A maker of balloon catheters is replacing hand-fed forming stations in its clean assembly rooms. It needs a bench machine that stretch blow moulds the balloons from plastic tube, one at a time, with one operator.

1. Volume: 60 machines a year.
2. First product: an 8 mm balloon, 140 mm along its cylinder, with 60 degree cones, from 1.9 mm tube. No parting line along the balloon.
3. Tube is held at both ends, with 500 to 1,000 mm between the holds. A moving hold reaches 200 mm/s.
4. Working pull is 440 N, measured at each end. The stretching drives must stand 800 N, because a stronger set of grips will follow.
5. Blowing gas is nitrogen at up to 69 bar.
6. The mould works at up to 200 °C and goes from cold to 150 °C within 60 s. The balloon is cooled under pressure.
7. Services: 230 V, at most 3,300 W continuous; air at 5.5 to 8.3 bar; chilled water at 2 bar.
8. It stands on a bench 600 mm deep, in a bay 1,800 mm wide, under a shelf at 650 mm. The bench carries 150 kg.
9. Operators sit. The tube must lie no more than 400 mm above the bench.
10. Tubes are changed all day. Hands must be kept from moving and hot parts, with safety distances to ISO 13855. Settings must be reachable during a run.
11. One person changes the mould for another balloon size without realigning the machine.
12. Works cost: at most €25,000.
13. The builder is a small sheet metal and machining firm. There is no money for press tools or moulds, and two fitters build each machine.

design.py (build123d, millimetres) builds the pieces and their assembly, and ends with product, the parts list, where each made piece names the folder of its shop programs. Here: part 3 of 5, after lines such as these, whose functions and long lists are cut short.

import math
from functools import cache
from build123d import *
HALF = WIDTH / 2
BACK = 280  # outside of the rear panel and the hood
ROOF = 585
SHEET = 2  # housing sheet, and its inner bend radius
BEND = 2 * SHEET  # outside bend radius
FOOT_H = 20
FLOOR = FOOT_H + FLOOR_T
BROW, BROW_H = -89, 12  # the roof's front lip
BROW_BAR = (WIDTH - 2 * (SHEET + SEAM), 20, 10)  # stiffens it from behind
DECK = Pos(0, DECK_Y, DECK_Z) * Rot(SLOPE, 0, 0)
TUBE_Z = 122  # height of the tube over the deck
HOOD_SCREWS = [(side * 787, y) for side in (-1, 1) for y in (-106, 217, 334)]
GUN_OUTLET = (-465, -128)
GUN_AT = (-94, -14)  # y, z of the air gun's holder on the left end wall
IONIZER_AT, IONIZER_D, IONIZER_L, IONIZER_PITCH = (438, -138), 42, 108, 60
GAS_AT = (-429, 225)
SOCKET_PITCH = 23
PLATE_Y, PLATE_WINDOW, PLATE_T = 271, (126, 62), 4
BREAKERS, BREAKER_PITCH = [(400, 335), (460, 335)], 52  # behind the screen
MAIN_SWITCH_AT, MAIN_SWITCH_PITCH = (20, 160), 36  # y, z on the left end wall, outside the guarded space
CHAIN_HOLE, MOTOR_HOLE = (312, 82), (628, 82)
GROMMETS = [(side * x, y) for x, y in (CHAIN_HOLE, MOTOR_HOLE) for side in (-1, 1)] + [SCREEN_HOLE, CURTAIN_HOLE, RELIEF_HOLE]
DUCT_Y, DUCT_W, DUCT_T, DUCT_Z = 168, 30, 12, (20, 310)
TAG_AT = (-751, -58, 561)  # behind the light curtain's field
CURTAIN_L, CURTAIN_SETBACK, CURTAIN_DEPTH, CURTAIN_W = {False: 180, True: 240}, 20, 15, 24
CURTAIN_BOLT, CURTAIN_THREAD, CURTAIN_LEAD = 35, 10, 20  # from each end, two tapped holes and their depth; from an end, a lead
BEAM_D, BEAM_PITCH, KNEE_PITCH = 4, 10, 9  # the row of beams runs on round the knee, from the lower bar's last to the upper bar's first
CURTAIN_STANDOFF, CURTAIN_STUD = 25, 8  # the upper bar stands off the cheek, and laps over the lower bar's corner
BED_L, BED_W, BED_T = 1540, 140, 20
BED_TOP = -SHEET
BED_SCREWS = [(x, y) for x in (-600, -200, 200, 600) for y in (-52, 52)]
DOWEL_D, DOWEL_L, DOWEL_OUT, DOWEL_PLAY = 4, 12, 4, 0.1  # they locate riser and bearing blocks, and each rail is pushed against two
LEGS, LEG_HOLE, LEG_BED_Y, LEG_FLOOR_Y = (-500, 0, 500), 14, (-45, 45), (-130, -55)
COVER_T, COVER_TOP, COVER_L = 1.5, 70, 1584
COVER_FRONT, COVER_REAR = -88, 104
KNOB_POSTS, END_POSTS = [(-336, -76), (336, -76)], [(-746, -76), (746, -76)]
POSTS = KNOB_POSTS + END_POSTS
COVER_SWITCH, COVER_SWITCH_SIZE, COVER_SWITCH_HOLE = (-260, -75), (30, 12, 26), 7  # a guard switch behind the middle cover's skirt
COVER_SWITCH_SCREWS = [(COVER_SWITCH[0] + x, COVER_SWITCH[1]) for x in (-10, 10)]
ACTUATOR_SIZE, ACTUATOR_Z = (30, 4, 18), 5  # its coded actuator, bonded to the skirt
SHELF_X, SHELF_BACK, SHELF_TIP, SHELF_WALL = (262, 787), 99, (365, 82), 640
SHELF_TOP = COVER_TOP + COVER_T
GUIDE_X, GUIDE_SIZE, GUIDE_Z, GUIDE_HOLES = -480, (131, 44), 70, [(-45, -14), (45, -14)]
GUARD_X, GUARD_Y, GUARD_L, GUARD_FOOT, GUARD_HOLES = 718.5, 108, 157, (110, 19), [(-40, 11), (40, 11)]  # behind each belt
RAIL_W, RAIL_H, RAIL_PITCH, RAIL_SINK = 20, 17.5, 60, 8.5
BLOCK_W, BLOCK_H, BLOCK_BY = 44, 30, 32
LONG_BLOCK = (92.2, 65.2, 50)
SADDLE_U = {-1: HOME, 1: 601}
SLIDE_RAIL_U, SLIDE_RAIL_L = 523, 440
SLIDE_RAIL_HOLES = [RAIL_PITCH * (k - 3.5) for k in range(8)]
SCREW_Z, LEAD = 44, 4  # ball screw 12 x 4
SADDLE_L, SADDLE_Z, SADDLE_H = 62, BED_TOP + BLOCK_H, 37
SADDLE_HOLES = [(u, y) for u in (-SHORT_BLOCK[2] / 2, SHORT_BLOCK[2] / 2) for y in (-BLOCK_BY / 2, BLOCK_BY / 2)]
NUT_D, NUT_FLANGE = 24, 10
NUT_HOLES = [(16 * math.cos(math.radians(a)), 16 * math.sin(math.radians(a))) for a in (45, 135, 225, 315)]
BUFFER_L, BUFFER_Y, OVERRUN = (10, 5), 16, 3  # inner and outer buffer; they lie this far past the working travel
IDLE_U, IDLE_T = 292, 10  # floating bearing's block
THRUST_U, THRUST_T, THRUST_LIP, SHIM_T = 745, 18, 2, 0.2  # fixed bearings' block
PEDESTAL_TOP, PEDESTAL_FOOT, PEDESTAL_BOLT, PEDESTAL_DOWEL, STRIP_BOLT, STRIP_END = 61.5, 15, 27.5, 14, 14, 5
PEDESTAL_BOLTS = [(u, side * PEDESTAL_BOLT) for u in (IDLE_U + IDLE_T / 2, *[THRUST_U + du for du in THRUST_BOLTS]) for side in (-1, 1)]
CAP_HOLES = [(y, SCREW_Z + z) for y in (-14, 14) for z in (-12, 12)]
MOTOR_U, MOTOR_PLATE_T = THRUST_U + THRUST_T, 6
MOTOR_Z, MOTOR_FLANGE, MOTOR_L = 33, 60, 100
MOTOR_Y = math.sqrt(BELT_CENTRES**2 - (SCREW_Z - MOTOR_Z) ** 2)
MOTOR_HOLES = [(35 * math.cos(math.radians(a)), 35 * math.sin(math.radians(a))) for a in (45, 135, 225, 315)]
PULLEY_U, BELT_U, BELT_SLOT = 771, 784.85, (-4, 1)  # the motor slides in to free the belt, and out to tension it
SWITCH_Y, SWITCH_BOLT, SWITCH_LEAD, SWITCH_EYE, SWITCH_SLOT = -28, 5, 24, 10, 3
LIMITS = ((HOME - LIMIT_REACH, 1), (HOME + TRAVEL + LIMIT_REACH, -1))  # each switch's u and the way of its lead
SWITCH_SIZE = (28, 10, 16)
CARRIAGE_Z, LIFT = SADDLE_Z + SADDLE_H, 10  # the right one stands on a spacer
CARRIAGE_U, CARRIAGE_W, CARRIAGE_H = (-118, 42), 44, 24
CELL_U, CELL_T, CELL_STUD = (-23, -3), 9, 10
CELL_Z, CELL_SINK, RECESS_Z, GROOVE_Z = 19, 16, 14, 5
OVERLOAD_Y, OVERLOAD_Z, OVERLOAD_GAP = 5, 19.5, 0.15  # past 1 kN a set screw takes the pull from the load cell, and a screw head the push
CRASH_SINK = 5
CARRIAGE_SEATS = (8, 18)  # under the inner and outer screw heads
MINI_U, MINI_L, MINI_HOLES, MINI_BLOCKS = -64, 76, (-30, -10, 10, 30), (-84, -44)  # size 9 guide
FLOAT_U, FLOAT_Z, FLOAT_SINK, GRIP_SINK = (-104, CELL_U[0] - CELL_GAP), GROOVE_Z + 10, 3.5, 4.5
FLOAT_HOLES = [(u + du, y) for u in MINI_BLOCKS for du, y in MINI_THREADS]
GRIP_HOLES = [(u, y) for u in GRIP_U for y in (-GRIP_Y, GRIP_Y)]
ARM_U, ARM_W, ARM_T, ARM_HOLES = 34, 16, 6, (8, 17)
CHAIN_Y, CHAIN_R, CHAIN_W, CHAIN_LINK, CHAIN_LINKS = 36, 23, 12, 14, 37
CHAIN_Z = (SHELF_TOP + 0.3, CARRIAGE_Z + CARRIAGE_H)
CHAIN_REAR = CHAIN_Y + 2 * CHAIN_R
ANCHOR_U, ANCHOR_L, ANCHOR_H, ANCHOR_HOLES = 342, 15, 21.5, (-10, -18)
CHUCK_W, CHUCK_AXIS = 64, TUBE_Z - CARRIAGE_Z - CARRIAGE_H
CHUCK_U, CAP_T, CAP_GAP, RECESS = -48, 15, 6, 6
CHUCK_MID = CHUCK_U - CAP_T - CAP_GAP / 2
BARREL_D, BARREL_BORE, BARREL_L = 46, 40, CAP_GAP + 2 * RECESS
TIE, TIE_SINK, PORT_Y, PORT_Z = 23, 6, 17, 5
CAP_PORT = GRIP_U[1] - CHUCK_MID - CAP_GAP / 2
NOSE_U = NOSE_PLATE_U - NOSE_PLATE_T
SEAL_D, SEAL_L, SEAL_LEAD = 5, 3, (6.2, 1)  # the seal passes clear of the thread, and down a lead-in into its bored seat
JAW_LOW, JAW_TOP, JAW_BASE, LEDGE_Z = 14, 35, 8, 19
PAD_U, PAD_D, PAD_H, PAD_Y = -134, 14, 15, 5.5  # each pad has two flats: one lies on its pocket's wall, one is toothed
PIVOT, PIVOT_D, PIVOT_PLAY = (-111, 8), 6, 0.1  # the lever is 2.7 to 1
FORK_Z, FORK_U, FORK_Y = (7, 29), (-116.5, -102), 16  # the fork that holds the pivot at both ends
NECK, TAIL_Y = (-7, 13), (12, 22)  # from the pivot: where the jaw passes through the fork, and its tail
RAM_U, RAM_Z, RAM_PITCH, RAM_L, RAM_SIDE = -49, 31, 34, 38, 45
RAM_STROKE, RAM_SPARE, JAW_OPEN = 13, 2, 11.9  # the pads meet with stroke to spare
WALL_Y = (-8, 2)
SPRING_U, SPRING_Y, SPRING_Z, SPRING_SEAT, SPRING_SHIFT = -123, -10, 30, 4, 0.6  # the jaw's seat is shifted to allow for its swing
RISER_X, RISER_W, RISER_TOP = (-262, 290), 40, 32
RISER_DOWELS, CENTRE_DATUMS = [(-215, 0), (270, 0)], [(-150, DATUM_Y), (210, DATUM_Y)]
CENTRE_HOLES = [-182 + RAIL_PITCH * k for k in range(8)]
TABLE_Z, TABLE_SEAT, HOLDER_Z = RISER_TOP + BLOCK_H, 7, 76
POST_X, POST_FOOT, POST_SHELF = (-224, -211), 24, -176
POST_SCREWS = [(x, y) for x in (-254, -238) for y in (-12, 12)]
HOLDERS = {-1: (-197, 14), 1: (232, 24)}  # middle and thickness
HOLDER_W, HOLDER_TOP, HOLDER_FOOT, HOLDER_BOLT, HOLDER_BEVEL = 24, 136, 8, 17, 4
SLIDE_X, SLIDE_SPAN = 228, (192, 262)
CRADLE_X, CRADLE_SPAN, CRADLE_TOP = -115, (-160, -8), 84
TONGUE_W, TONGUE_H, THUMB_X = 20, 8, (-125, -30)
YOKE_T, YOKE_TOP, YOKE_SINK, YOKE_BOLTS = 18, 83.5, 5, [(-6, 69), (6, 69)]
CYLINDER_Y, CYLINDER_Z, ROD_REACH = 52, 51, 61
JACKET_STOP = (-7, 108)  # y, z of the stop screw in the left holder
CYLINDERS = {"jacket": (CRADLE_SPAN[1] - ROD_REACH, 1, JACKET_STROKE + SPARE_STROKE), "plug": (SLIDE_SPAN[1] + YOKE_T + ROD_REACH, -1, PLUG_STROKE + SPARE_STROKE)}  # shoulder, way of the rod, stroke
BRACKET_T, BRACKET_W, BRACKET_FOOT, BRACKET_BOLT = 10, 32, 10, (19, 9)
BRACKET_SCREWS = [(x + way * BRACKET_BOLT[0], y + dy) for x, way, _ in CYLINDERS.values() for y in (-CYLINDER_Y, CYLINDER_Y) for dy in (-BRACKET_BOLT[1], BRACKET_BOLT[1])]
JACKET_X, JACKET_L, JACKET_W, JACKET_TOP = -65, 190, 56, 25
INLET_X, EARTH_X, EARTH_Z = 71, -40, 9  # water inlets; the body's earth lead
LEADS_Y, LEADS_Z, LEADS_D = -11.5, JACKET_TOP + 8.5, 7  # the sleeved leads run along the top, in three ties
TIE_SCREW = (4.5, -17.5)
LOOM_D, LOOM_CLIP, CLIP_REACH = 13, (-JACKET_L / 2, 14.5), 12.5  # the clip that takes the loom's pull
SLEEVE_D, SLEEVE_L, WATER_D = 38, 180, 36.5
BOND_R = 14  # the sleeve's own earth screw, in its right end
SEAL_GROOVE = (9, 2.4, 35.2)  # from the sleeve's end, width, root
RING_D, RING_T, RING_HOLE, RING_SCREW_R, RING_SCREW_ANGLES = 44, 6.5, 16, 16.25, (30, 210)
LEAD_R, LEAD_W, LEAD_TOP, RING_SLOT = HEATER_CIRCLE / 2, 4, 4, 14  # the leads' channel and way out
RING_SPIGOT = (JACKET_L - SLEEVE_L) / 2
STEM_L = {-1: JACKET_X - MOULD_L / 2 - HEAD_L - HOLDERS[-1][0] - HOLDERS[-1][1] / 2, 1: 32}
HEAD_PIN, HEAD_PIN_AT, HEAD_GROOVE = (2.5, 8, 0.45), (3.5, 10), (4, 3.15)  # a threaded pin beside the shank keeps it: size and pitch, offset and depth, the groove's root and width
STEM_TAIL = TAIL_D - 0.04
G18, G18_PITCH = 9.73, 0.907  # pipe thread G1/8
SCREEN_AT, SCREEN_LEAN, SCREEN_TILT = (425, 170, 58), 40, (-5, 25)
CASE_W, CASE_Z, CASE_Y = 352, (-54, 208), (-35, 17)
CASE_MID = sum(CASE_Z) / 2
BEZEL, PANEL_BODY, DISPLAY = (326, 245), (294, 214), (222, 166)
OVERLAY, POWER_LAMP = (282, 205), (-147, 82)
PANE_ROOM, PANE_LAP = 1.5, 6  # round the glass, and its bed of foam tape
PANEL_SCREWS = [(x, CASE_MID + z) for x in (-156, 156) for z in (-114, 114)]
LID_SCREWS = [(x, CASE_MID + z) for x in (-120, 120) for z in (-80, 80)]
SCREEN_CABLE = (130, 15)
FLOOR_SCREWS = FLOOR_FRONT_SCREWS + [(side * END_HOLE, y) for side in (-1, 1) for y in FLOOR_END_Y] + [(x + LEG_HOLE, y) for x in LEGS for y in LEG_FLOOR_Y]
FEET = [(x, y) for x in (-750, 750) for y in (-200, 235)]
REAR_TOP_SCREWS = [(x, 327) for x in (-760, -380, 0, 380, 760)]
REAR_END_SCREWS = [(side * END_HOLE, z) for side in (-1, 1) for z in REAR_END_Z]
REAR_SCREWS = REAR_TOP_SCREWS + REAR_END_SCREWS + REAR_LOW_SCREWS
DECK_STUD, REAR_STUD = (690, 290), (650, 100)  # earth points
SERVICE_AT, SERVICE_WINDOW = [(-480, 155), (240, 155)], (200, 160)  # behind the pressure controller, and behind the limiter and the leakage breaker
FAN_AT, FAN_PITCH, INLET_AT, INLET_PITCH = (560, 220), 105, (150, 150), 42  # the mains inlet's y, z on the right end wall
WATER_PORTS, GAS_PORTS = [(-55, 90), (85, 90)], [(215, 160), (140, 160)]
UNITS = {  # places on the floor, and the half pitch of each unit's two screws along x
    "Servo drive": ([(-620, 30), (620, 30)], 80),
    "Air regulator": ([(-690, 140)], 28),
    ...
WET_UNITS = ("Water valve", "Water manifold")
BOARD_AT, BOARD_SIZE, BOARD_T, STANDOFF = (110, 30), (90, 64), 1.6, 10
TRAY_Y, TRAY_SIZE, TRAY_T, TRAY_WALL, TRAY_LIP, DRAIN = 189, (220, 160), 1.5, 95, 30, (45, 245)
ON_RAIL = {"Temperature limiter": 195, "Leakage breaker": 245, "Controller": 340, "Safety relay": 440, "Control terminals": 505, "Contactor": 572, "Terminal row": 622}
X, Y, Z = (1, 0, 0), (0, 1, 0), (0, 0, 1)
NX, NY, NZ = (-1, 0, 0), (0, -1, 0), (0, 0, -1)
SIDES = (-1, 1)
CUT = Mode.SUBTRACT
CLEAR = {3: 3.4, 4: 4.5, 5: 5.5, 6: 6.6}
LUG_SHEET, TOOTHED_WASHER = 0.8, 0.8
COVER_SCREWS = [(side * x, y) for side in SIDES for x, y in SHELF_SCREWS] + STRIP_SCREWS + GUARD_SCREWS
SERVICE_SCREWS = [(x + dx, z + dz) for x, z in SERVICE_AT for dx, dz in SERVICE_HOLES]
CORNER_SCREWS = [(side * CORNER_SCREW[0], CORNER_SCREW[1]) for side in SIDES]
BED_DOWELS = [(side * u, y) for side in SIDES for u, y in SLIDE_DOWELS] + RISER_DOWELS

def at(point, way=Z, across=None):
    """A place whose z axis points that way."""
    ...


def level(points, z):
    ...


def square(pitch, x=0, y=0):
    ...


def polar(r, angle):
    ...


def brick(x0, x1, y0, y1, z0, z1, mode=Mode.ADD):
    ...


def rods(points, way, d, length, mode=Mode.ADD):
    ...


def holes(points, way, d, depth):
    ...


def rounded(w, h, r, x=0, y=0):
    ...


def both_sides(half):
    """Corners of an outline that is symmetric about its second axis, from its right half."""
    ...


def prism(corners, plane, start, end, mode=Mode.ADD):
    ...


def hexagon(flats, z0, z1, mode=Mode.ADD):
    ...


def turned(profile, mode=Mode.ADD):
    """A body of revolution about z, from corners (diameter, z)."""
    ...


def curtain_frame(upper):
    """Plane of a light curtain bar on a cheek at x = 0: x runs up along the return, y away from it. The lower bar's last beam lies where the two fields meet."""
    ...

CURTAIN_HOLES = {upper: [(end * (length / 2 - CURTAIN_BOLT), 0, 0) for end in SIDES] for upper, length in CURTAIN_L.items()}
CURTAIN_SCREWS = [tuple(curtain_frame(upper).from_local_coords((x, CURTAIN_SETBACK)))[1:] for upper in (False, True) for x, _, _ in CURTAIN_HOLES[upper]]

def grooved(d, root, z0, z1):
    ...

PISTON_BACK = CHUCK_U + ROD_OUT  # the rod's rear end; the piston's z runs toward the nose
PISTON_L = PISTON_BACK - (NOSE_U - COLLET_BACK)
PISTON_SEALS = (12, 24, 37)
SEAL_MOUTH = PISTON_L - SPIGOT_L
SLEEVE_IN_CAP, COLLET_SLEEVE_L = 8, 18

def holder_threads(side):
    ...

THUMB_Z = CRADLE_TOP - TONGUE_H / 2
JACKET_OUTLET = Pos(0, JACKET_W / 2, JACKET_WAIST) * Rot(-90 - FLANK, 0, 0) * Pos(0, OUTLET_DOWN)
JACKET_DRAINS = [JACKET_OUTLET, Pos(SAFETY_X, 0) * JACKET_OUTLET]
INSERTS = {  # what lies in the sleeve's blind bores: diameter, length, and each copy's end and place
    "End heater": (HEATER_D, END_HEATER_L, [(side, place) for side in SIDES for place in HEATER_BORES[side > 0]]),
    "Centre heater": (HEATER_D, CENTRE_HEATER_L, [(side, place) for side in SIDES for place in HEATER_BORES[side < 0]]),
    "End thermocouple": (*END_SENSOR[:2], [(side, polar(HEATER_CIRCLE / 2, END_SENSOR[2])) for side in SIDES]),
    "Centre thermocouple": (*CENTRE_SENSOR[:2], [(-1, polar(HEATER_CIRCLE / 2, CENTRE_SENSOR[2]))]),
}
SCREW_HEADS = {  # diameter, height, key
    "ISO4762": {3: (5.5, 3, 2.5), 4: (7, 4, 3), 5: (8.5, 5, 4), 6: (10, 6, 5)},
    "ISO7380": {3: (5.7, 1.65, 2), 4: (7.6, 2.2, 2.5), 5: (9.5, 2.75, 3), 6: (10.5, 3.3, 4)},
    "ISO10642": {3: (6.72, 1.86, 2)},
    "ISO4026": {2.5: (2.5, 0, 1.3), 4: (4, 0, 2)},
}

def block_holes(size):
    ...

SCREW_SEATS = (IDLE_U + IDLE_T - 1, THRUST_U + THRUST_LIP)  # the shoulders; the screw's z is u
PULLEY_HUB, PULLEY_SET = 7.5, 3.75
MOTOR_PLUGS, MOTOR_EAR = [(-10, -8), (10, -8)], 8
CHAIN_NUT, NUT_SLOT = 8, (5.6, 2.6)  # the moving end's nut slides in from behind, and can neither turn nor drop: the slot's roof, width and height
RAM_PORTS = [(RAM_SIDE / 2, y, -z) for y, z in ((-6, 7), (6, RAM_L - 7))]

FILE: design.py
def make_gas_fitting():
    with BuildPart() as fitting:
        turned([(2, -4), (5, -4), (5, 0), (6, 0), (6, 13), (3.2, 13), (3.2, 5), (2, 5)])
        prism([polar(4.6, 60 * k) for k in range(6)], Plane.XY, 5, 11)
        holes([(0, 0, 5)], Z, 3.2, 8)
    return fitting.part


BULKHEAD_IN, BULKHEAD_OUT = 16, 18


def make_bulkhead():
    with BuildPart() as bulkhead:
        hexagon(14, 0, 5)
        turned([(0, -BULKHEAD_IN), (12, -BULKHEAD_IN), (12, 0), (10, 0), (10, BULKHEAD_OUT), (0, BULKHEAD_OUT)])
        holes([(0, 0, -BULKHEAD_IN)], Z, 6, BULKHEAD_IN + BULKHEAD_OUT)
    return bulkhead.part


def make_port_elbow():
    """It plugs into a water port; the hose leaves along y."""
    with BuildPart() as elbow:
        rods([(0, 0, 0)], NZ, 5.96, 15)
        rods([(0, 0, 0)], Z, 11, 13)
        rods([(0, 0, 7)], Y, 10.5, 17)
        holes([(0, 0, -15)], Z, 4, 24)
        holes([(0, 17, 7)], NY, 6, 18)
    return elbow.part


GUN_CLIP, GUN_L = (0, 10, 17), 56


def make_gun_holder():
    with BuildPart() as holder:
        prism(rounded(18, 28, 2, y=4), Plane.XY, 0, 25)
        rods([(0, 0, 0)], NZ, 12, BULKHEAD_IN)
        holes([Vector(GUN_CLIP) - Vector(9, 0, 0)], X, 7, 18)
        brick(-9, 9, GUN_CLIP[1] - 1, GUN_CLIP[1] + 1, GUN_CLIP[2], 25, CUT)
    return holder.part


def make_air_gun():
    with BuildPart() as gun:
        turned([(1.5, -14), (4, -14), (7, -9), (7, 9), (13, 9), (13, 18), (11, 20), (11, GUN_L - 10), (6, GUN_L), (3.2, GUN_L), (3.2, GUN_L - 12), (1.5, GUN_L - 12)])
    return gun.part


GUN_PLUG_TOP = 20


def make_gun_outlet():
    with BuildPart() as outlet:
        turned([(6, -BULKHEAD_IN), (12, -BULKHEAD_IN), (12, 0), (18, 0), (18, 3), (15, 4), (15, 10), (6, 10)])
    return outlet.part


def make_gun_plug():
    with BuildPart() as plug:
        turned([(2, 0), (6, 0), (6, 10), (12, 10), (12, 15), (8, 16), (8, GUN_PLUG_TOP), (3.2, GUN_PLUG_TOP), (3.2, 12), (2, 12)])
    return plug.part


BARB = Pos(0, 0, 10) * Rot(-45, 0, 0)
BARB_L = 22


def make_hose_elbow():
    with BuildPart() as elbow:
        rods([(0, 0, 0)], NZ, G18, 5)
        hexagon(12, 0, 7)
        prism(rounded(11.4, 11.4, 2), Plane(BARB), 0, 10)
        with Locations(BARB):
            Sphere(5.5)
            rods([(0, 0, 0)], Z, 10, BARB_L)
            holes([(0, 0, 0)], Z, 5, BARB_L)
        holes([(0, 0, -5)], Z, 4.5, 16)
    return elbow.part


RELIEF_VALVE_L, RELIEF_BAR, PURGE_BAR = 32, 3, 2

def make_relief_valve():  # on the jacket's side of the couplings, so that shut-in water cannot build up steam
    with BuildPart() as valve:
        rods([(0, 0, 0)], NZ, G18, 5)
        hexagon(12, 0, 10)
        turned([(0, 10), (11.5, 10), (11.5, RELIEF_VALVE_L - 3), (10, RELIEF_VALVE_L - 3), (10, RELIEF_VALVE_L), (0, RELIEF_VALVE_L)])
        holes([(0, 0, -5)], Z, 3, 10)
        holes([(0, 0, RELIEF_VALVE_L)], NZ, 6, 12)
    return valve.part


def make_hose_clip():
    with BuildPart() as clip:
        rods([(0, 0, 0)], Z, 12, 7)
        rods([(7.5, -6, 3.5)], Y, 6, 12)
        holes([(0, 0, 0)], Z, 10, 7)
    return clip.part


COUPLING_TOP, INSERT_TOP, COUPLING_THREAD, COUPLING_TAIL = 19, 42, 10, 21
NIPPLE = (10, 22)  # its shoulder and its tip


def coupling_body(top):
    """The half that is screwed into the plate; top is its profile above the hexagon."""
    hexagon(16, 0, 6)
    turned([(0, -COUPLING_TAIL), (7, -COUPLING_TAIL), (7, -COUPLING_THREAD), (12, -COUPLING_THREAD), (12, 0), *top])
    holes([(0, 0, -COUPLING_TAIL)], Z, 5, COUPLING_TAIL + NIPPLE[1])


def make_coupling():
    with BuildPart() as coupling:
        coupling_body([(15, 0), (15, COUPLING_TOP, 1), (0, COUPLING_TOP)])
        brick(-4, 4, -10, -7, 11, COUPLING_TOP - 1)  # thumb latch
        holes([(0, 0, COUPLING_TOP)], NZ, 8, 12)
    return coupling.part


def make_coupling_nipple():
    with BuildPart() as nipple:
        coupling_body([(12, NIPPLE[0]), (7.9, NIPPLE[0]), *grooved(7.9, 6.5, 12, 13.5), (7.9, NIPPLE[1], 1), (0, NIPPLE[1])])
    return nipple.part


def make_hose_coupling():
    with BuildPart() as coupling:
        turned([(8, NIPPLE[0]), (18, NIPPLE[0]), (18, 18), (15, 22), (15, 30, 1), (10, 30), (10, INSERT_TOP), (5, INSERT_TOP), (5, NIPPLE[1]), (8, NIPPLE[1])])
        brick(-5, 5, -13, -7, NIPPLE[0] + 1, 17)  # thumb latch
    return coupling.part


def make_coupling_cap():  # shuts a spare coupling inside the base
    with BuildPart() as cap:
        hexagon(15, 0, COUPLING_TAIL - PLATE_T + 2)
        holes([(0, 0, 0)], Z, 7.5, COUPLING_TAIL - PLATE_T)
        holes([(0, 0, 0)], Z, 12, COUPLING_THREAD - PLATE_T + 2)
    return cap.part


def make_coupling_insert():
    with BuildPart() as insert:
        turned([(5, 8), (7.9, 8), (7.9, COUPLING_TOP), (15, COUPLING_TOP), (15, 30, 1), (10, 30), (10, INSERT_TOP), (5, INSERT_TOP)])
    return insert.part


def foot(name, depth):
    """The mounting plate of a unit on the floor."""
    half = UNITS[name][1]
    prism(rounded(2 * half + 10, depth, 2), Plane.XY, 0, 2)
    holes([(side * half, 0, 0) for side in SIDES], Z, CLEAR[4], 2)


PORTS = {  # where cables and tubes leave the top of each unit
    "Servo drive": [(x, 50, 58) for x in range(-54, 55, 18)],  # mains, motor, encoder, command, safe torque off, limits, earth
    "Air regulator": [(0, y, 58) for y in (-22, 22)],
    "Purge regulator": [(0, y, 30) for y in (-16, 16)],  # in, out
    "Pressure controller": [(-44, 0, 48), (44, -18, 48), (44, 18, 48)],
    "Valve manifold": [(26 * k, y, 56) for k in range(-2, 3) for y in (-12, 12)] + [(-68, 0, 26), (68, 0, 26)],
    "Pilot check valve": [(x, y, 30) for y in (-14, 14) for x in (-11, 11)],  # from the valve, to the cylinders
    "Water valve": [(0, -16, 32), (0, 16, 32), (0, 0, 54)],
    "Water manifold": [(x, y, 33) for x in (-12, 12) for y in (-18, 18)],
    "Check valve": [(0, 0, 28)],
    "Heater relay": [(x, y, 23) for x in (-22, 22) for y in (-14, 14)],
    "Earth bar": [(x, 0, 12) for x in range(-24, 25, 8)],
    "Controller": [(x, y, 82) for y in (-37, 37) for x in range(-54, 55, 12)],
    "Temperature limiter": [(x, y, 100) for y in (-40, 40) for x in (-12, 12)],
    "Leakage breaker": [(0, y, 72) for y in (-34, 34)],
    "Safety relay": [(x, y, 107) for y in (-40, 40) for x in (-16, -8, 8, 16)] + [(0, 40, 107)],
    "Contactor": [(x, y, 77) for y in (-28, 28) for x in (-14, 0, 14)],
    "Terminal row": [(x, y, 42) for y in (-15, 15) for x in (-12, 0, 12)],  # 230 V only
    "Control terminals": [(x, y, 42) for y in (-15, 15) for x in range(-30, 31, 12)],  # 24 V only
    "Power supply": [(72, y, 18) for y in (-20, 20, 32)],  # 24 V, mains, earth
}


def port_stubs(name, d, length):
    rods(PORTS[name], NZ, d, length)


def make_air_regulator():
    with BuildPart() as regulator:
        foot("Air regulator", 30)
        prism(rounded(40, 60, 4), Plane.XY, 0, 50)
        turned([(0, 50), (26, 50), (24, 82, 2), (0, 82)])
        port_stubs("Air regulator", 12, 8)
    return regulator.part


def make_purge_regulator():  # keeps the air that blows the jacket dry below its relief valve's setting
    with BuildPart() as regulator:
        foot("Purge regulator", 24)
        prism(rounded(26, 44, 3), Plane.XY, 0, 24)
        turned([(0, 24), (18, 24), (18, 50, 2), (0, 50)])
        port_stubs("Purge regulator", 9, 6)
    return regulator.part


def make_pressure_controller():
    with BuildPart() as controller:
        foot("Pressure controller", 50)
        prism(rounded(108, 70, 4), Plane.XY, 0, 40)
        turned([(0, 40), (50, 40), (50, 60), (66, 60), (66, 130, 8), (0, 130)])
        port_stubs("Pressure controller", 12, 8)
    return controller.part


def make_valve_manifold():
    with BuildPart() as manifold:
        foot("Valve manifold", 50)
        brick(-75, 75, -35, 35, 0, 20)
        for k in range(-2, 3):
            brick(26 * k - 9, 26 * k + 9, -32, 45, 20, 50)
        port_stubs("Valve manifold", 9, 6)
    return manifold.part


def make_pilot_check_valve():
    with BuildPart() as valve:
        foot("Pilot check valve", 24)
        prism(rounded(42, 44, 2), Plane.XY, 0, 24)
        port_stubs("Pilot check valve", 9, 6)
        rods([(0, 0, 24)], Z, 6, 3)  # lets the shut-in air go, for service
    return valve.part


def make_water_valve():
    with BuildPart() as valve:
        foot("Water valve", 20)
        prism(rounded(34, 44, 3), Plane.XY, 0, 24)
        rods([(0, 0, 24)], Z, 20, 30)
        port_stubs("Water valve", 10, 8)
    return valve.part


def make_water_manifold():
    with BuildPart() as manifold:
        foot("Water manifold", 30)
        brick(-24, 24, -30, 30, 0, 25)
        port_stubs("Water manifold", 15, 8)
        holes(PORTS["Water manifold"][:2], NZ, G18, 8)
    return manifold.part


def make_check_valve():
    with BuildPart() as valve:
        rods([(0, 0, 0)], NZ, G18, 6)
        hexagon(14, 0, 20)
        port_stubs("Check valve", 12, 8)
    return valve.part


# ---------------------------------------------------------------- electric parts
def make_servo_drive():
    with BuildPart() as drive:
        foot("Servo drive", 130)
        brick(-70, 70, -65, 65, 0, 50)
        for y in range(-55, 31, 10):  # cooling ribs
            brick(-70, 70, y - 3, y + 3, 38, 50, CUT)
        brick(-60, 60, 43, 57, 50, 58)
    return drive.part


DIN_W, DIN_H = 35, 7.5  # EN 60715


def make_din_rail():
    half = UNITS["DIN rail"][1]
    with BuildPart() as rail:
        prism(both_sides([(13.5, 0), (13.5, DIN_H - 1), (DIN_W / 2, DIN_H - 1), (DIN_W / 2, DIN_H), (12.5, DIN_H), (12.5, 1)]), Plane.YZ, -half - 10, half + 10)
        holes([(side * half, 0, 0) for side in SIDES], Z, CLEAR[4], 1)
    return rail.part


def make_rail_unit(name, width):
    """A case that snaps on the rail, with a row of terminals along each side."""
    _, y, top = PORTS[name][-1]
    with BuildPart() as unit:
        brick(-width / 2, width / 2, -y - 8, y + 8, DIN_H - 3, top)
        brick(-width / 2, width / 2, 8 - y, y - 8, top, top + 6)
        prism(both_sides([(DIN_W / 2 + 0.5, DIN_H - 3), (DIN_W / 2 - 0.6, DIN_H - 1.05), (DIN_W / 2 + 0.05, DIN_H - 1.05), (DIN_W / 2 + 0.05, DIN_H)]), Plane.YZ, -width / 2, width / 2, CUT)
    return unit.part


def make_heater_relay():
    half = UNITS["Heater relay"][1]
    with BuildPart() as relay:
        brick(-30, 30, -22.5, 22.5, 0, 23)
        for side in SIDES:
            brick(side * (half - 5), side * 30, -5, 5, 2, 23, CUT)
        holes([(side * half, 0, 0) for side in SIDES], Z, CLEAR[4], 2)
    return relay.part


def make_earth_bar():
    with BuildPart() as bar:
        foot("Earth bar", 10)
        brick(-28, 28, -5, 5, 0, 12)
    return bar.part


def make_power_supply():
    with BuildPart() as supply:
        foot("Power supply", 60)
        brick(-79.5, 79.5, -48.5, 48.5, 0, 30)
        brick(64, 79.5, -40, 40, 18, 30, CUT)
    return supply.part


def make_fan():
    with BuildPart() as fan:
        prism(rounded(120, 120, 6), Plane.XY, 0, 25)
        holes([(0, 0, 0)], Z, 116, 25)
        rods([(0, 0, 2)], Z, 44, 23)
        with Locations(*[Rot(0, 0, 90 * k) for k in range(4)]):
            brick(0, 59, -2, 2, 23, 25)
        with Locations(*[Rot(0, 0, 360 * k / 7) * Pos(38, 0, 12) * Rot(35, 0, 0) for k in range(7)]):
            Box(36, 22, 1.2)
        holes(level(square(FAN_PITCH), 0), Z, 4.3, 25)
    return fan.part


def make_mains_inlet():  # IEC 60320 C20
    with BuildPart() as inlet:
        prism(rounded(53, 30, 6), Plane.XY, 0, 3)
        prism(rounded(32, 24.5, 2), Plane.XY, -24, 0)
        prism(rounded(29, 21, 3), Plane.XY, -17, 3, CUT)
        for x, y in ((-6.5, -4), (6.5, -4), (0, 4)):
            brick(x - 2.5, x + 2.5, y - 1, y + 1, -17, -2)
        holes([(side * INLET_PITCH / 2, 0, 0) for side in SIDES], Z, CLEAR[3], 3)
    return inlet.part


BREAKER_DEPTH = 48


def make_breaker():
    with BuildPart() as breaker:
        prism(rounded(38, BREAKER_PITCH + 10, 3), Plane.XY, 0, 2)
        prism(rounded(32.5, 37.5, 1), Plane.XY, -BREAKER_DEPTH, 0)
        prism([(-14, 2), (14, 2), (14, 9), (0, 4), (-14, 4)], Plane.YZ, -12, 12)
        holes([(0, side * BREAKER_PITCH / 2, 0) for side in SIDES], Z, CLEAR[3], 2)
    return breaker.part


MAIN_PLATE_T, MAIN_DEPTH = 5, 30


def make_main_switch():
    with BuildPart() as switch:
        prism(rounded(48, 48, 3), Plane.XY, 0, MAIN_PLATE_T)
        rods([(0, 0, MAIN_PLATE_T)], Z, 26, 5)
        prism(rounded(9, 34, 4), Plane.XY, MAIN_PLATE_T, MAIN_PLATE_T + 20)
        holes(level(square(MAIN_SWITCH_PITCH), 0), Z, CLEAR[4], MAIN_PLATE_T)
    return switch.part


def make_main_contacts():
    with BuildPart() as block:
        prism(rounded(45, 45, 3), Plane.XY, -MAIN_DEPTH, -SHEET)
        holes(level(square(MAIN_SWITCH_PITCH), -SHEET), NZ, 4, 12)
    return block.part


STOP_DEPTH, BUTTON_DEPTH = 48, 32


def make_stop_button():
    with BuildPart() as button:
        turned([(0, -20), (22, -20), (22, 1), (29.5, 1), (29.5, 13), (16, 13), (16, 3), (0, 3)])
    return button.part


def make_stop_mushroom():
    with BuildPart() as mushroom:
        turned([(0, 7), (16, 7), (16, 18), (35, 18), (39, 22), (39, 31, 3), (24, 34), (0, 34)])
    return mushroom.part


def make_stop_contacts():
    with BuildPart() as block:
        rods([(0, 0, 0)], Z, 30, 10)
        prism(rounded(30, 38, 2), Plane.XY, 10, STOP_DEPTH - SHEET)
        holes([(0, 0, 0)], Z, 22, 19)
    return block.part


def make_push_button():
    with BuildPart() as button:
        turned([(0, -BUTTON_DEPTH), (17, -BUTTON_DEPTH), (17, -18), (19, -18), (19, 0), (22, 0), (22, 1), (19, 2), (14.6, 2), (14.6, 1), (14, 1), (14, 2.5, 0.5), (0, 2.5)])
    return button.part


def make_setting_knob():  # low, so that tube drawn through the deionizer passes over it
    with BuildPart() as knob:
        turned([(0, -BUTTON_DEPTH), (20, -BUTTON_DEPTH), (20, -18), (22, -18), (22, 0), (28, 0), (28, 2), (24, 2), (24, 14, 1), (0, 14)])
        holes(level([polar(12.5, 20 * k) for k in range(18)], 3), Z, 2, 12)  # flutes
    return knob.part


SOCKET_DEPTH, PLUG_TOP = 16, 58
SIGNAL_INSERT, POWER_INSERT = (13, (90, 270)), (16, (0,))  # bore and keys: neither plug enters the other's socket


def keyed_insert(insert, play, mode):
    d, keys = insert
    rods([(0, 0, 6)], Z, d - play, 10, mode)
    with Locations(*[Rot(0, 0, angle) for angle in keys]):
        brick(0, 9 - play, play - 1.5, 1.5 - play, 6, 16, mode)


def make_socket(insert):
    with BuildPart() as socket:
        prism(rounded(30, 30, 3), Plane.XY, 0, 3)
        rods([(0, 0, -SOCKET_DEPTH)], Z, 20, SOCKET_DEPTH + 16)
        keyed_insert(insert, 0, CUT)
        holes(level(square(SOCKET_PITCH), 0), Z, CLEAR[3], 3)
    return socket.part


def make_loom_plug(insert):
    with BuildPart() as plug:
        turned([(0, 16), (20.1, 16), (20.1, 5), (25, 5), (25, 24, 1), (20, 24), (20, 42), (22, 42), (22, PLUG_TOP - 6), (15, PLUG_TOP), (0, PLUG_TOP)])
        keyed_insert(insert, 0.1, Mode.ADD)
        holes(level([polar(13, 20 * k + 10) for k in range(18)], 8), Z, 2.4, 16)  # flutes of the coupling ring
    return plug.part


def make_ionizer():
    r = IONIZER_D / 2
    with BuildPart() as ionizer:
        prism(both_sides([(r - 3, 0), (r, r - 6), (r, 2 * r, r - 4)]), Plane.YZ, -IONIZER_L / 2, IONIZER_L / 2)
        fillet(ionizer.faces().filter_by(Axis.X).edges().filter_by(lambda e: e.center().Z > 1), 2)
        holes([(-IONIZER_L / 2, 0, r + 4)], X, 12, IONIZER_L)  # the tube is drawn through here
        holes([(side * IONIZER_PITCH / 2, 0, 0) for side in SIDES], Z, 4, 10)
    return ionizer.part


def make_curtain_bar(upper):  # its back lies on z = 0
    half = CURTAIN_L[upper] / 2
    with BuildPart() as bar:
        prism(rounded(CURTAIN_DEPTH, CURTAIN_W, 2, y=CURTAIN_W / 2), Plane.YZ, -half, half)
        holes([(BEAM_PITCH * (k + 0.5) - half, 0, CURTAIN_W) for k in range(CURTAIN_L[upper] // BEAM_PITCH)], NZ, BEAM_D, 0.5)  # lenses
        holes(CURTAIN_HOLES[upper], Z, 4, CURTAIN_THREAD)
    return bar.part


def make_curtain_standoff():
    with BuildPart() as standoff:
        hexagon(7, 0, CURTAIN_STANDOFF)
        rods([(0, 0, 0)], NZ, 4, CURTAIN_STUD)
        holes([(0, 0, CURTAIN_STANDOFF)], NZ, 4, CURTAIN_THREAD)
    return standoff.part


def make_cover_switch():  # its lead leaves below
    with BuildPart() as switch:
        prism(rounded(*COVER_SWITCH_SIZE[:2], 2), Plane.XY, 0, COVER_SWITCH_SIZE[2])
        holes([(x - COVER_SWITCH[0], 0, 0) for x, _ in COVER_SWITCH_SCREWS], Z, CLEAR[3], COVER_SWITCH_SIZE[2])
    return switch.part


def make_cover_actuator():
    with BuildPart() as actuator:
        Box(*ACTUATOR_SIZE, align=(Align.CENTER, Align.MIN, Align.MIN))
    return actuator.part


def make_cable_duct():
    with BuildPart() as duct:
        prism(rounded(DUCT_T, DUCT_W, 2), Plane.XY, *DUCT_Z)
        prism(rounded(DUCT_T - 2, DUCT_W - 2, 1), Plane.XY, *DUCT_Z, CUT)
    return duct.part


def make_cable_tag():
    with BuildPart() as tag:
        prism(rounded(20, 30, 1, y=-9), Plane.XY, -0.25, 0.25)
        rods([(-10, 0, 0)], X, 4, 20)
        holes([(-10, 0, 0)], X, 3, 20)
    return tag.part


def make_touch_panel():
    front, rear = CASE_Y
    with BuildPart() as panel:
        prism(rounded(*BEZEL, 3, y=CASE_MID), Plane.XZ, -front, 8 - front)
        prism(rounded(*PANEL_BODY, 2, y=CASE_MID), Plane.XZ, -3, -front)
        prism(rounded(*[size + 2 * PANE_ROOM for size in DISPLAY], 1, y=CASE_MID), Plane.XZ, 5 - front, 8 - front, CUT)
        prism(rounded(*OVERLAY, 3, y=CASE_MID), Plane.XZ, 7 - front, 8 - front, CUT)
        rods([(POWER_LAMP[0], front - 8, CASE_MID + POWER_LAMP[1])], NY, 4, 0.6)
        rods([(x, 3, z) for x, z in LID_SCREWS], Y, 12, rear - SHEET - 3)
        holes([(x, rear - SHEET, z) for x, z in LID_SCREWS], NY, 4, 8)
        holes([(x, front, z) for x, z in PANEL_SCREWS], NY, 3, 6)
    return panel.part


def make_display():
    with BuildPart() as display:
        prism(rounded(*DISPLAY, 1, y=CASE_MID), Plane.XZ, 6 - CASE_Y[0], 7 - CASE_Y[0])
    return display.part


def make_display_tape():
    with BuildPart() as tape:
        prism(rounded(*DISPLAY, 1, y=CASE_MID), Plane.XZ, 5 - CASE_Y[0], 6 - CASE_Y[0])
        prism(rounded(*[size - 2 * PANE_LAP for size in DISPLAY], 1, y=CASE_MID), Plane.XZ, 5 - CASE_Y[0], 6 - CASE_Y[0], CUT)
    return tape.part


def make_insert(name):
    """A cartridge heater or a thermocouple, from its tip to its lead end."""
    d, length, _ = INSERTS[name]
    with BuildPart() as insert:
        rods([(0, 0, 0)], Z, d - 0.04, length)
    return insert.part


BOND_END, BOND_WASHER = 10, 0.4
BOND_RISE = RING_SPIGOT + LEAD_TOP / 2 - BOND_WASHER


def make_sleeve_lug():
    """Cranked, so that its barrel lies in the end ring's slot."""
    with BuildPart() as lug:
        rods([(0, 0, 0)], Z, 6, LUG_SHEET)
        brick(-1.5, 1.5, 0, 3.2, 0, LUG_SHEET)
        brick(-1.5, 1.5, 3.2, 3.2 + LUG_SHEET, 0, BOND_RISE)
        rods([(0, 3.4, BOND_RISE)], Y, 3.4, BOND_END - 3.4)
        holes([(0, 0, 0)], Z, 3.2, LUG_SHEET)
    return lug.part


TIE_FOOT = 2


def make_cable_tie(footed):
    """The origin is on the bundle, which runs along x."""
    r, low = LEADS_D / 2 + 1, JACKET_TOP - LEADS_Z
    with BuildPart() as tie:
        rods([(-1.25, 0, 0)], X, 2 * r, 2.5)
        brick(-2.3, 2.3, -2.5, 2.5, r - 1, r + 2.6)
        if footed:
            brick(-8, 8, TIE_SCREW[1] - LEADS_Y - 3.5, 4, low, low + TIE_FOOT)
            brick(-2.3, 2.3, -2.5, 2.5, low, 1 - r)
            holes([(TIE_SCREW[0], TIE_SCREW[1] - LEADS_Y, low)], Z, CLEAR[3], TIE_FOOT)
        holes([(-3, 0, 0)], X, LEADS_D, 6)
    return tie.part


CLIP_LEGS = 1.6


def make_loom_clip():
    """The loom runs along y."""
    height = LEADS_Z - JACKET_TOP
    with BuildPart() as clip:
        rods([(0, -5, height)], Y, 2 * height, 10)
        prism([(-2, -5), (CLIP_REACH + 5, -5, 4), (CLIP_REACH + 5, 5, 4), (-2, 5)], Plane.XY, 0, CLIP_LEGS)
        holes([(0, -5, height)], Y, LOOM_D, 10)
        holes([(CLIP_REACH, 0, 0)], Z, CLEAR[4], CLIP_LEGS)
    return clip.part


def make_earth_lug():
    with BuildPart() as lug:
        rods([(0, 0, 0)], Z, 8, LUG_SHEET)
        brick(-2, 2, 0, 8, 0, LUG_SHEET)
        rods([(0, 7, 2)], Y, 4, 8)
        holes([(0, 0, 0)], Z, 4.3, LUG_SHEET)
    return lug.part


# ---------------------------------------------------------------- where each copy stands; a screw's z points out of its hole
HERE = Location()
ON_FLOOR = Pos(0, 0, FLOOR)
SLIDE = {side: DECK * Rot(0, 0, 90 - 90 * side) for side in SIDES}
SADDLE = {side: SLIDE[side] * Pos(SADDLE_U[side], 0, SADDLE_Z) for side in SIDES}
CARRIAGE = {side: SADDLE[side] * Pos(0, 0, SADDLE_H + LIFT * (side > 0)) for side in SIDES}
ARM = {side: DECK * Pos(side * (SADDLE_U[side] + ARM_U), 0, CHAIN_Z[1] + LIFT * (side > 0)) for side in SIDES}
ANCHOR = {side: DECK * Pos(side * ANCHOR_U, CHAIN_REAR, SHELF_TOP) for side in SIDES}
MOTOR = {side: DECK * at((side * MOTOR_U, MOTOR_Y, MOTOR_Z), (side, 0, 0)) for side in SIDES}
BALL_NUT = {side: SADDLE[side] * at((SADDLE_L / 2, 0, SCREW_Z - SADDLE_Z), X) for side in SIDES}
CHUCK = CARRIAGE[-1] * Pos(0, 0, CARRIAGE_H + CHUCK_AXIS)
CHUCK_CAPS = [CHUCK * Pos(CHUCK_MID + CAP_GAP / 2, 0), CHUCK * Pos(CHUCK_MID - CAP_GAP / 2, 0) * Rot(0, 0, 180)]
BARREL = CHUCK * at((CHUCK_MID - BARREL_L / 2, 0, 0), X)
PISTON = CHUCK * at((PISTON_BACK, 0, 0), NX)
CLAMP = CARRIAGE[1] * Pos(0, 0, CARRIAGE_H)
JAW = CLAMP * Pos(*PIVOT, JAW_LOW) * Rot(0, 0, -JAW_OPEN)
RAM = CLAMP * at((RAM_U, WALL_Y[0], RAM_Z), Y)
PADS = [CLAMP * Pos(PAD_U, -PAD_Y, LEDGE_Z), JAW * Pos(PAD_U - PIVOT[0], PAD_Y - PIVOT[1], LEDGE_Z - JAW_LOW) * Rot(0, 0, 180)]
JACKET = DECK * Pos(JACKET_X, 0, TUBE_Z)
SLEEVE = JACKET * at((0, 0, 0), X)
RINGS = {side: JACKET * at((side * JACKET_L / 2, 0, 0), (side, 0, 0), (0, side, 0)) for side in SIDES}
ELBOWS = [JACKET * Pos(side * INLET_X, 0, JACKET_TOP) for side in SIDES] + [JACKET * JACKET_OUTLET * Rot(0, 0, 180)]
BOND = SLEEVE * Pos(0, BOND_R, SLEEVE_L / 2)
STEMS = {side: DECK * at((x - side * t / 2, 0, TUBE_Z), (-side, 0, 0)) for side, (x, t) in HOLDERS.items()}
HEADS = [STEMS[side] * Pos(0, 0, STEM_L[side]) for side in SIDES]
SAFETY_VALVE = JACKET * JACKET_DRAINS[1]
CENTRE_BLOCKS = [DECK * Pos(x, 0, RISER_TOP) for x in (CRADLE_X, SLIDE_X)]
YOKES = [DECK * Pos(span[1], 0, 0) for span in (CRADLE_SPAN, SLIDE_SPAN)]
RAMS = {name: [DECK * at((x, side * CYLINDER_Y, CYLINDER_Z), (way, 0, 0), (0, way, 0)) for side in SIDES] for name, (x, way, _) in CYLINDERS.items()}
SCREEN = DECK * Pos(SCREEN_AT) * Rot(-SCREEN_LEAN, 0, 0)
PIVOTS = [DECK * Pos(SCREEN_AT) * at((side * CASE_W / 2, 0, 0), (side, 0, 0), (0, side, 0)) for side in SIDES]
LID = SCREEN * at((0, CASE_Y[1], 0), NY)
REAR = at((0, BACK, 0), NY)
GUIDE = DECK * at((GUIDE_X, SHELF_BACK + COVER_T, GUIDE_Z), NY)
BULKHEADS = [DECK * Pos(GAS_AT)] + [at((-HALF, y, z), NX) for y, z in GAS_PORTS] + [at((x, TRAY_Y + TRAY_SIZE[1] / 2, z), Y) for x, z in WATER_PORTS]
OUTLET = DECK * Pos(GUN_OUTLET)
MAIN_SWITCH = at((-HALF, *MAIN_SWITCH_AT), NX)
GUN_HOLDER = DECK * at((-HALF, *GUN_AT), NX, NY)
GUN = GUN_HOLDER * at(GUN_CLIP, X)
UNIT_PLACES = {name: [Pos(x, y, FLOOR + TRAY_T * (name in WET_UNITS)) for x, y in places] for name, (places, _) in UNITS.items()}
UNIT_PLACES |= {name: [Pos(x, UNITS["DIN rail"][0][0][1], FLOOR)] for name, x in ON_RAIL.items()}
UNIT_PLACES["Check valve"] = [UNIT_PLACES["Water manifold"][0] * Pos(inlet) for inlet in PORTS["Water manifold"][:2]]
BOARD = ON_FLOOR * Pos(*BOARD_AT, STANDOFF)
CURTAINS = {
    upper: {side: Pos(side * (HALF - SHEET - CURTAIN_STANDOFF * upper), 0, 0) * Location(curtain_frame(upper)) * Pos(0, CURTAIN_SETBACK) * Rot(0, 180 * (side < 0), 0) for side in SIDES}
    for upper in CURTAIN_L
}


def spots(frames, points, way=Z):
    """Places at these points of each frame."""
    frames = [frames] if isinstance(frames, Location) else frames.values() if isinstance(frames, dict) else frames
    return [frame * at(p, way) for frame in frames for p in points]


def shaft(side, u, motor=False):
    """A place on a ball screw's axis, or on its motor's; x runs along the belt."""
    y, z = (MOTOR_Y, MOTOR_Z) if motor else (0, SCREW_Z)
    return DECK * at((side * u, y, z), (side, 0, 0), (0, MOTOR_Y, MOTOR_Z - SCREW_Z))


def shafts(*us, motor=False):
    return [shaft(side, u, motor) for side in SIDES for u in us]


SWITCHES = [DECK * Pos(side * u, SWITCH_Y, BED_TOP) for side in SIDES for u, _ in LIMITS]
STUDS = [DECK * at((*DECK_STUD, 0), NZ), REAR * Pos(REAR_STUD)]
EARTH_POINTS = [JACKET * at((EARTH_X, JACKET_W / 2, EARTH_Z), Y, NZ)] + [stud * Pos(0, 0, SHEET) for stud in STUDS]
UNIT_HEADS = {
    name: [place * Pos(side * half, 0, {"DIN rail": 1, "Earth bar": 2 + TOOTHED_WASHER}.get(name, 2)) for place in UNIT_PLACES[name] for side in SIDES] for name, (_, half) in UNITS.items()
}
THICK_FEET = (*WET_UNITS, "Earth bar")
UNDER = BED_TOP - BED_T

PLACES = {
    # housing
    "Shell": [HERE],
    "Left end wall": [Pos(-HALF, 0, 0)],
    "Right end wall": [Pos(HALF, 0, 0)],
    "Bed leg": [Pos(x, 0, 0) for x in LEGS],
    "Hood nut": spots(DECK, level(HOOD_SCREWS, -SHEET), NZ),
    "Floor nut": spots(HERE, level(FLOOR_SCREWS, FLOOR + SHEET)),
    "Floor plate": [Pos(0, 0, FOOT_H)],
    "Floor screw": spots(HERE, level(FLOOR_SCREWS, FOOT_H), NZ),
    "Foot": spots(HERE, level(FEET, FOOT_H), NZ),
    "Rear panel": [REAR],
    "Rear nut": spots(REAR, level(REAR_TOP_SCREWS + REAR_END_SCREWS, 2 * SHEET)),
    "Rear screw": spots(REAR, level(REAR_SCREWS, 0), NZ),
    "Service panel": spots(REAR, level(SERVICE_AT, -SHEET)),
    "Service nut": spots(REAR, level(SERVICE_SCREWS, SHEET)),
    "Service screw": spots(REAR, level(SERVICE_SCREWS, -SHEET), NZ),
    "Hood": [HERE],
    "Brow bar": [Pos(0, BROW + BEND + BROW_BAR[1] / 2, ROOF - SHEET - BROW_BAR[2] / 2)],
    "Left cheek": [Pos(-HALF, 0, 0)],
    "Right cheek": [Pos(HALF, 0, 0)],
    "Left return": [Pos(SHEET - HALF, 0, 0)],
    "Right return": [Pos(HALF - SHEET, 0, 0)],
    "Hood screw": spots(DECK, level(HOOD_SCREWS, SHEET)),
    "Lower curtain bar": list(CURTAINS[False].values()),
    "Upper curtain bar": list(CURTAINS[True].values()),
    "Curtain standoff": spots(CURTAINS[True], CURTAIN_HOLES[True], NZ),
    "Curtain screw": [at((side * HALF, y, z), (side, 0, 0)) for side in SIDES for y, z in CURTAIN_SCREWS],
    "Cable duct": [DECK * Pos(HALF - SHEET - DUCT_T / 2, DUCT_Y)],
    "Cable tag": [at(TAG_AT, NY)],
    # covers
    "Bed cover": [DECK],
    "Cover post": spots(DECK, level(POSTS, 0)),
    "Post screw": spots(DECK, level(POSTS, -SHEET), NZ),
    "Cover knob": spots(DECK, level(KNOB_POSTS, COVER_TOP)),
    "Cover switch": [DECK * Pos(COVER_SWITCH)],
    "Cover switch screw": spots(DECK, level(COVER_SWITCH_SCREWS, COVER_SWITCH_SIZE[2])),
    "Cover actuator": [DECK * Pos(COVER_SWITCH[0], COVER_FRONT + COVER_T, ACTUATOR_Z)],
    "Left cover end": [DECK],
    "Right cover end": [DECK],
    "Cover end screw": spots(DECK, level(END_POSTS, COVER_TOP)),
    "Corner nut": spots(DECK, level(CORNER_SCREWS, COVER_TOP - COVER_T), NZ),
    "Corner screw": spots(DECK, level(CORNER_SCREWS, SHELF_TOP)),
    "Left shelf": [DECK],
    "Right shelf": [DECK],
    "Bay wall": [DECK],
    "Belt guard": spots(DECK, [(side * GUARD_X, GUARD_Y, 0) for side in SIDES]),
    "Shelf nut": spots(DECK, level(COVER_SCREWS, -SHEET), NZ),
    "Shelf screw": spots(DECK, level(COVER_SCREWS, COVER_T)),
    "Chain guide": [GUIDE],
    "Guide nut": spots(GUIDE, level(GUIDE_HOLES, 2 * COVER_T)),
    "Guide screw": spots(GUIDE, level(GUIDE_HOLES, 0), NZ),
    "Grommet": spots(DECK, level(GROMMETS, 0) + [(side * CHAIN_HOLE[0], CHAIN_HOLE[1], SHELF_TOP) for side in SIDES]) + spots(LID, [(*SCREEN_CABLE, 0)], NZ),
    # bed and stretch slides
    "Bed plate": [DECK * Pos(0, 0, BED_TOP)],
    "Bed screw": spots(DECK, level(BED_SCREWS, 0)),
    "Bed dowel": spots(DECK, level(BED_DOWELS, BED_TOP + DOWEL_OUT - DOWEL_L)),
    "Leg screw": spots(DECK, [(x + LEG_HOLE, y, UNDER - SHEET) for x in LEGS for y in LEG_BED_Y], NZ),
    "Slide rail": spots(SLIDE, [(SLIDE_RAIL_U, 0, BED_TOP)]),
    "Slide rail screw": spots(SLIDE, [(SLIDE_RAIL_U + u, 0, BED_TOP + RAIL_H - RAIL_SINK) for u in SLIDE_RAIL_HOLES]),
    "Slide block": spots(SADDLE, [(0, 0, -BLOCK_H)]),
    "Limit switch": SWITCHES,
    "Switch screw": spots(SWITCHES, [(side * SWITCH_BOLT, 0, SWITCH_SIZE[2]) for side in SIDES]),
    "Ball screw": shafts(0),
    "Ball nut": list(BALL_NUT.values()),
    "Nut saddle": list(SADDLE.values()),

    "Nut screw": spots(BALL_NUT, level(NUT_HOLES, NUT_FLANGE)),
    "Idle block": spots(SLIDE, [(IDLE_U, 0, 0)]),
    "Thrust block": spots(SLIDE, [(THRUST_U, 0, 0)]),
    "Pedestal screw": spots(SLIDE, level(PEDESTAL_BOLTS, PEDESTAL_FOOT)),
    "Inner buffer": spots(SLIDE, [(IDLE_U + IDLE_T, BUFFER_Y, SCREW_Z)], X),
    "Outer buffer": spots(SLIDE, [(THRUST_U, BUFFER_Y, SCREW_Z)], NX),
    "Idle bearing inner": shafts(SCREW_SEATS[0] - 7),
    "Idle bearing outer": shafts(SCREW_SEATS[0] - 7),
    "Circlip": shafts(SCREW_SEATS[0] - 7.8),
    "Bearing shim": shafts(SCREW_SEATS[1] - SHIM_T),
    "Thrust bearing inner": shafts(SCREW_SEATS[1], SCREW_SEATS[1] + 8),
    "Thrust bearing outer": shafts(SCREW_SEATS[1], SCREW_SEATS[1] + 8),
    "Lock nut": shafts(MOTOR_U),
    "Motor plate": [DECK * at((side * (MOTOR_U + MOTOR_PLATE_T / 2) - MOTOR_PLATE_T / 2, 0, 0), X) for side in SIDES],
    "Motor plate screw": [DECK * at((side * (MOTOR_U + MOTOR_PLATE_T), y, z), (side, 0, 0)) for side in SIDES for y, z in CAP_HOLES],
    "Servo motor": list(MOTOR.values()),
    "Motor rotor": shafts(MOTOR_U, motor=True),
    "Motor screw": spots(MOTOR, level(MOTOR_HOLES, MOTOR_PLATE_T)),
    "Motor nut": spots(MOTOR, level(MOTOR_HOLES, -MOTOR_EAR), NZ),
    "Screw pulley": shafts(PULLEY_U),
    "Motor pulley": shafts(PULLEY_U, motor=True),
    "Pulley screw": [shaft(side, PULLEY_U + PULLEY_SET, motor) * at((0, flat + 6, 0), Y) for side in SIDES for motor, flat in ((False, 3.5), (True, 5))],
    "Belt": shafts(BELT_U),
    "Screw cover": spots(SLIDE, [(SLIDE_RAIL_U, 0, PEDESTAL_TOP)]),
    "Cover screw": spots(SLIDE, [(u + STRIP_END, side * STRIP_BOLT, PEDESTAL_TOP + COVER_T) for u in (IDLE_U, THRUST_U) for side in SIDES]),
    # carriages
    "Carriage spacer": [SADDLE[1] * Pos(0, 0, SADDLE_H)],
    "Carriage": list(CARRIAGE.values()),
    "Short carriage screw": spots(CARRIAGE[-1], [(u, y, CARRIAGE_SEATS[0]) for u, y in SADDLE_HOLES if u < 0]),
    "Carriage screw": [CARRIAGE[side] * Pos(u, y, CARRIAGE_SEATS[u > 0]) for side in SIDES for u, y in SADDLE_HOLES if u * side < 0],
    "Long carriage screw": spots(CARRIAGE[1], [(u, y, CARRIAGE_SEATS[1]) for u, y in SADDLE_HOLES if u > 0]),
    "Mini rail": spots(CARRIAGE, [(MINI_U, 0, GROOVE_Z)]),
    "Mini block": spots(CARRIAGE, [(u, 0, GROOVE_Z) for u in MINI_BLOCKS]),
    "Mini rail screw": spots(CARRIAGE, [(MINI_U + u, 0, 0) for u in MINI_HOLES], NZ),
    "Floating plate": list(CARRIAGE.values()),
    "Float screw": spots(CARRIAGE, level(FLOAT_HOLES, CARRIAGE_H - FLOAT_SINK)),
    "Gripper screw": spots(CARRIAGE, level(GRIP_HOLES, FLOAT_Z + GRIP_SINK), NZ),
    "Load cell": spots(CARRIAGE, [(CELL_U[0], 0, CELL_Z)], X),
    "Cell nut": spots(CARRIAGE, [(FLOAT_U[1], 0, CELL_Z)], X),
    "Cell screw": spots(CARRIAGE, [(CARRIAGE_U[1] - CELL_SINK, 0, CELL_Z)], X),
    "Overload screw": spots(CARRIAGE, [(FLOAT_U[0] - OVERLOAD_GAP - 12, -OVERLOAD_Y, OVERLOAD_Z)], NX),
    "Crash screw": spots(CARRIAGE, [(CARRIAGE_U[0] + CRASH_SINK - OVERLOAD_GAP, OVERLOAD_Y, OVERLOAD_Z)], NX),
    "Chain arm": list(ARM.values()),
    "Arm screw": spots(ARM, [(0, y, ARM_T) for y in ARM_HOLES]),
    "Chain spacer": [ARM[1] * Pos(0, CHAIN_Y, -LIFT)],
    "Left cable chain": [DECK * Pos(0, 0, CHAIN_Z[0])],
    "Right cable chain": [DECK * Pos(0, 0, CHAIN_Z[0])],
    "Chain anchor": list(ANCHOR.values()),
    "Anchor nut": spots(ANCHOR, [(0, y, -COVER_T) for y in ANCHOR_HOLES], NZ),
    "Anchor screw": spots(ANCHOR, [(0, y, ANCHOR_H) for y in ANCHOR_HOLES]),
    "Chain screw": spots(ANCHOR, [(0, 0, ANCHOR_H)]),
    "Left chain bolt": [ARM[-1] * Pos(0, CHAIN_Y, ARM_T)],
    "Right chain bolt": [ARM[1] * Pos(0, CHAIN_Y, ARM_T)],
    "Chain nut": [DECK * at((side * (SADDLE_U[side] + ARM_U), CHAIN_Y, CHAIN_Z[0] + CHAIN_NUT), NZ, Y) for side in SIDES],
    # air chuck
    "Chuck cap": CHUCK_CAPS,
    "Chuck barrel": [BARREL],
    "Barrel seal": spots(BARREL, [(0, 0, 3), (0, 0, BARREL_L - 3)]),
    "Chuck piston": [PISTON],
    "Piston seal": [PISTON * Pos(0, 0, PISTON_SEALS[1])],
    "Rod seal": spots(PISTON, [(0, 0, z) for z in PISTON_SEALS[::2]]),
    "Nose plate": [CHUCK * Pos(NOSE_U, 0)],
    "Rear tie screw": spots(CHUCK, [(CHUCK_U, -side * TIE, side * TIE) for side in SIDES], X),
    "Front tie screw": spots(CHUCK, [(NOSE_U + TIE_SINK, side * TIE, side * TIE) for side in SIDES], NX),
    "Collet sleeve": spots(CHUCK, [(NOSE_U + COLLET_SLEEVE_L - SLEEVE_IN_CAP, 0, 0)], NX),
    "Tube seal": [PISTON * Pos(0, 0, SEAL_MOUTH - SEAL_L)],
    "Collet": [PISTON * Pos(0, 0, PISTON_L)],
    "Nose cap": spots(CHUCK, [(NOSE_U, 0, 0)], NX),
    "Gas fitting": [PISTON * Rot(180, 0, 0)],
    "Air elbow": [cap * Pos(CAP_PORT, PORT_Y, CHUCK_W / 2) * Rot(0, 0, turn) for cap, turn in zip(CHUCK_CAPS, (-25, 170))] + [RAM * at(port, X, Z) for port in RAM_PORTS],
    # sealing clamp
    "Clamp body": [CLAMP],
    "Clamp jaw": [JAW],
    "Jaw pivot": [CLAMP * Pos(*PIVOT, FORK_Z[0])],
    "Jaw anvil": spots(JAW, [(RAM_U - PIVOT[0], TAIL_Y[0], RAM_Z - JAW_LOW)], NY),
    "Jaw spring": [CLAMP * at((SPRING_U, SPRING_Y, SPRING_Z), Y)],
    "Jaw pad": PADS,
    "Pad screw": spots(PADS, [(0, 0, PAD_H)]),
    "Clamp cylinder": [RAM],
    "Clamp piston": [RAM],
    "Clamp screw": spots(RAM, level(square(RAM_PITCH), 5 - RAM_L), NZ),
    # mould station
    "Rail riser": [DECK],
    "Riser dowel": spots(DECK, level(CENTRE_DATUMS, RISER_TOP + DOWEL_OUT - DOWEL_L)),
    "Centre rail": [DECK * Pos(0, 0, RISER_TOP)],
    "Centre rail screw": spots(DECK, [(x, 0, RISER_TOP + RAIL_H - RAIL_SINK) for x in CENTRE_HOLES]),
    "Centre block": CENTRE_BLOCKS,
    "Block seal": [block * Rot(0, 0, turn) * Pos(LONG_BLOCK[1] / 2, 0) for block in CENTRE_BLOCKS for turn in (0, 180)],
    "Jacket cradle": [DECK],
    "Plug slide": [DECK],
    "Table screw": spots(CENTRE_BLOCKS, level(block_holes(LONG_BLOCK), BLOCK_H + TABLE_SEAT)),
    "Rod yoke": YOKES,
    "Yoke screw": spots(YOKES, [(YOKE_T - YOKE_SINK, y, z) for y, z in YOKE_BOLTS], X),
    "Cylinder bracket": [DECK * Pos(x, side * CYLINDER_Y) * Rot(0, 0, 90 - 90 * way) for x, way, _ in CYLINDERS.values() for side in SIDES],
    "Bracket screw": spots(DECK, level(BRACKET_SCREWS, BRACKET_FOOT)),
    "Jacket cylinder": RAMS["jacket"],
    "Jacket rod": RAMS["jacket"],
    "Plug cylinder": RAMS["plug"],
    "Plug rod": RAMS["plug"],
    "Cylinder nut": spots(RAMS["jacket"] + RAMS["plug"], [(0, 0, BRACKET_T)]),
    "Inner rod nut": spots(RAMS["jacket"] + RAMS["plug"], [(0, 0, ROD_REACH - 5)]),
    "Outer rod nut": spots(RAMS["jacket"] + RAMS["plug"], [(0, 0, ROD_REACH + YOKE_T)]),
    "Holder post": [DECK],
    "Holder post screw": spots(DECK, level(POST_SCREWS, RISER_TOP + POST_FOOT)),
    "Left plug holder": [DECK * Pos(HOLDERS[-1][0], 0, HOLDER_Z)],
    "Right plug holder": [DECK * Pos(HOLDERS[1][0], 0, HOLDER_Z)],
    "Holder screw": spots(DECK * Pos(0, 0, HOLDER_FOOT), holder_threads(-1) + holder_threads(1)),
    "Long plug stem": [STEMS[-1]],
    "Plug stem": [STEMS[1]],
    "Plug head": HEADS,
    "Head pin": spots(HEADS, [(HEAD_PIN[1] / 2, HEAD_PIN_AT[0], -HEAD_PIN_AT[1])], X),
    "Jacket stop": spots(DECK, [(JACKET_X - JACKET_L / 2 - RING_T - SCREW_HEADS["ISO4762"][4][1], *JACKET_STOP)], X),
    "Stop nut": spots(DECK, [(HOLDERS[-1][0] + HOLDERS[-1][1] / 2, *JACKET_STOP)], X),
    "Plug screw": spots(DECK, [(x, -STEM_TAIL / 2 - 8, TUBE_Z) for x, _ in HOLDERS.values()], NY),
    "Cradle dowel": [DECK * Pos(CRADLE_X, 0, TABLE_Z + 0.5)],
    "Thumb screw": spots(DECK, [(x, TONGUE_W / 2 + 16, THUMB_Z) for x in THUMB_X], Y),
    # jacket
    "Jacket body": [JACKET],
    "Heater sleeve": [SLEEVE],
    "Jacket seal": spots(SLEEVE, [(0, 0, side * (SLEEVE_L / 2 - SEAL_GROOVE[0] - SEAL_GROOVE[1] / 2)) for side in SIDES]),
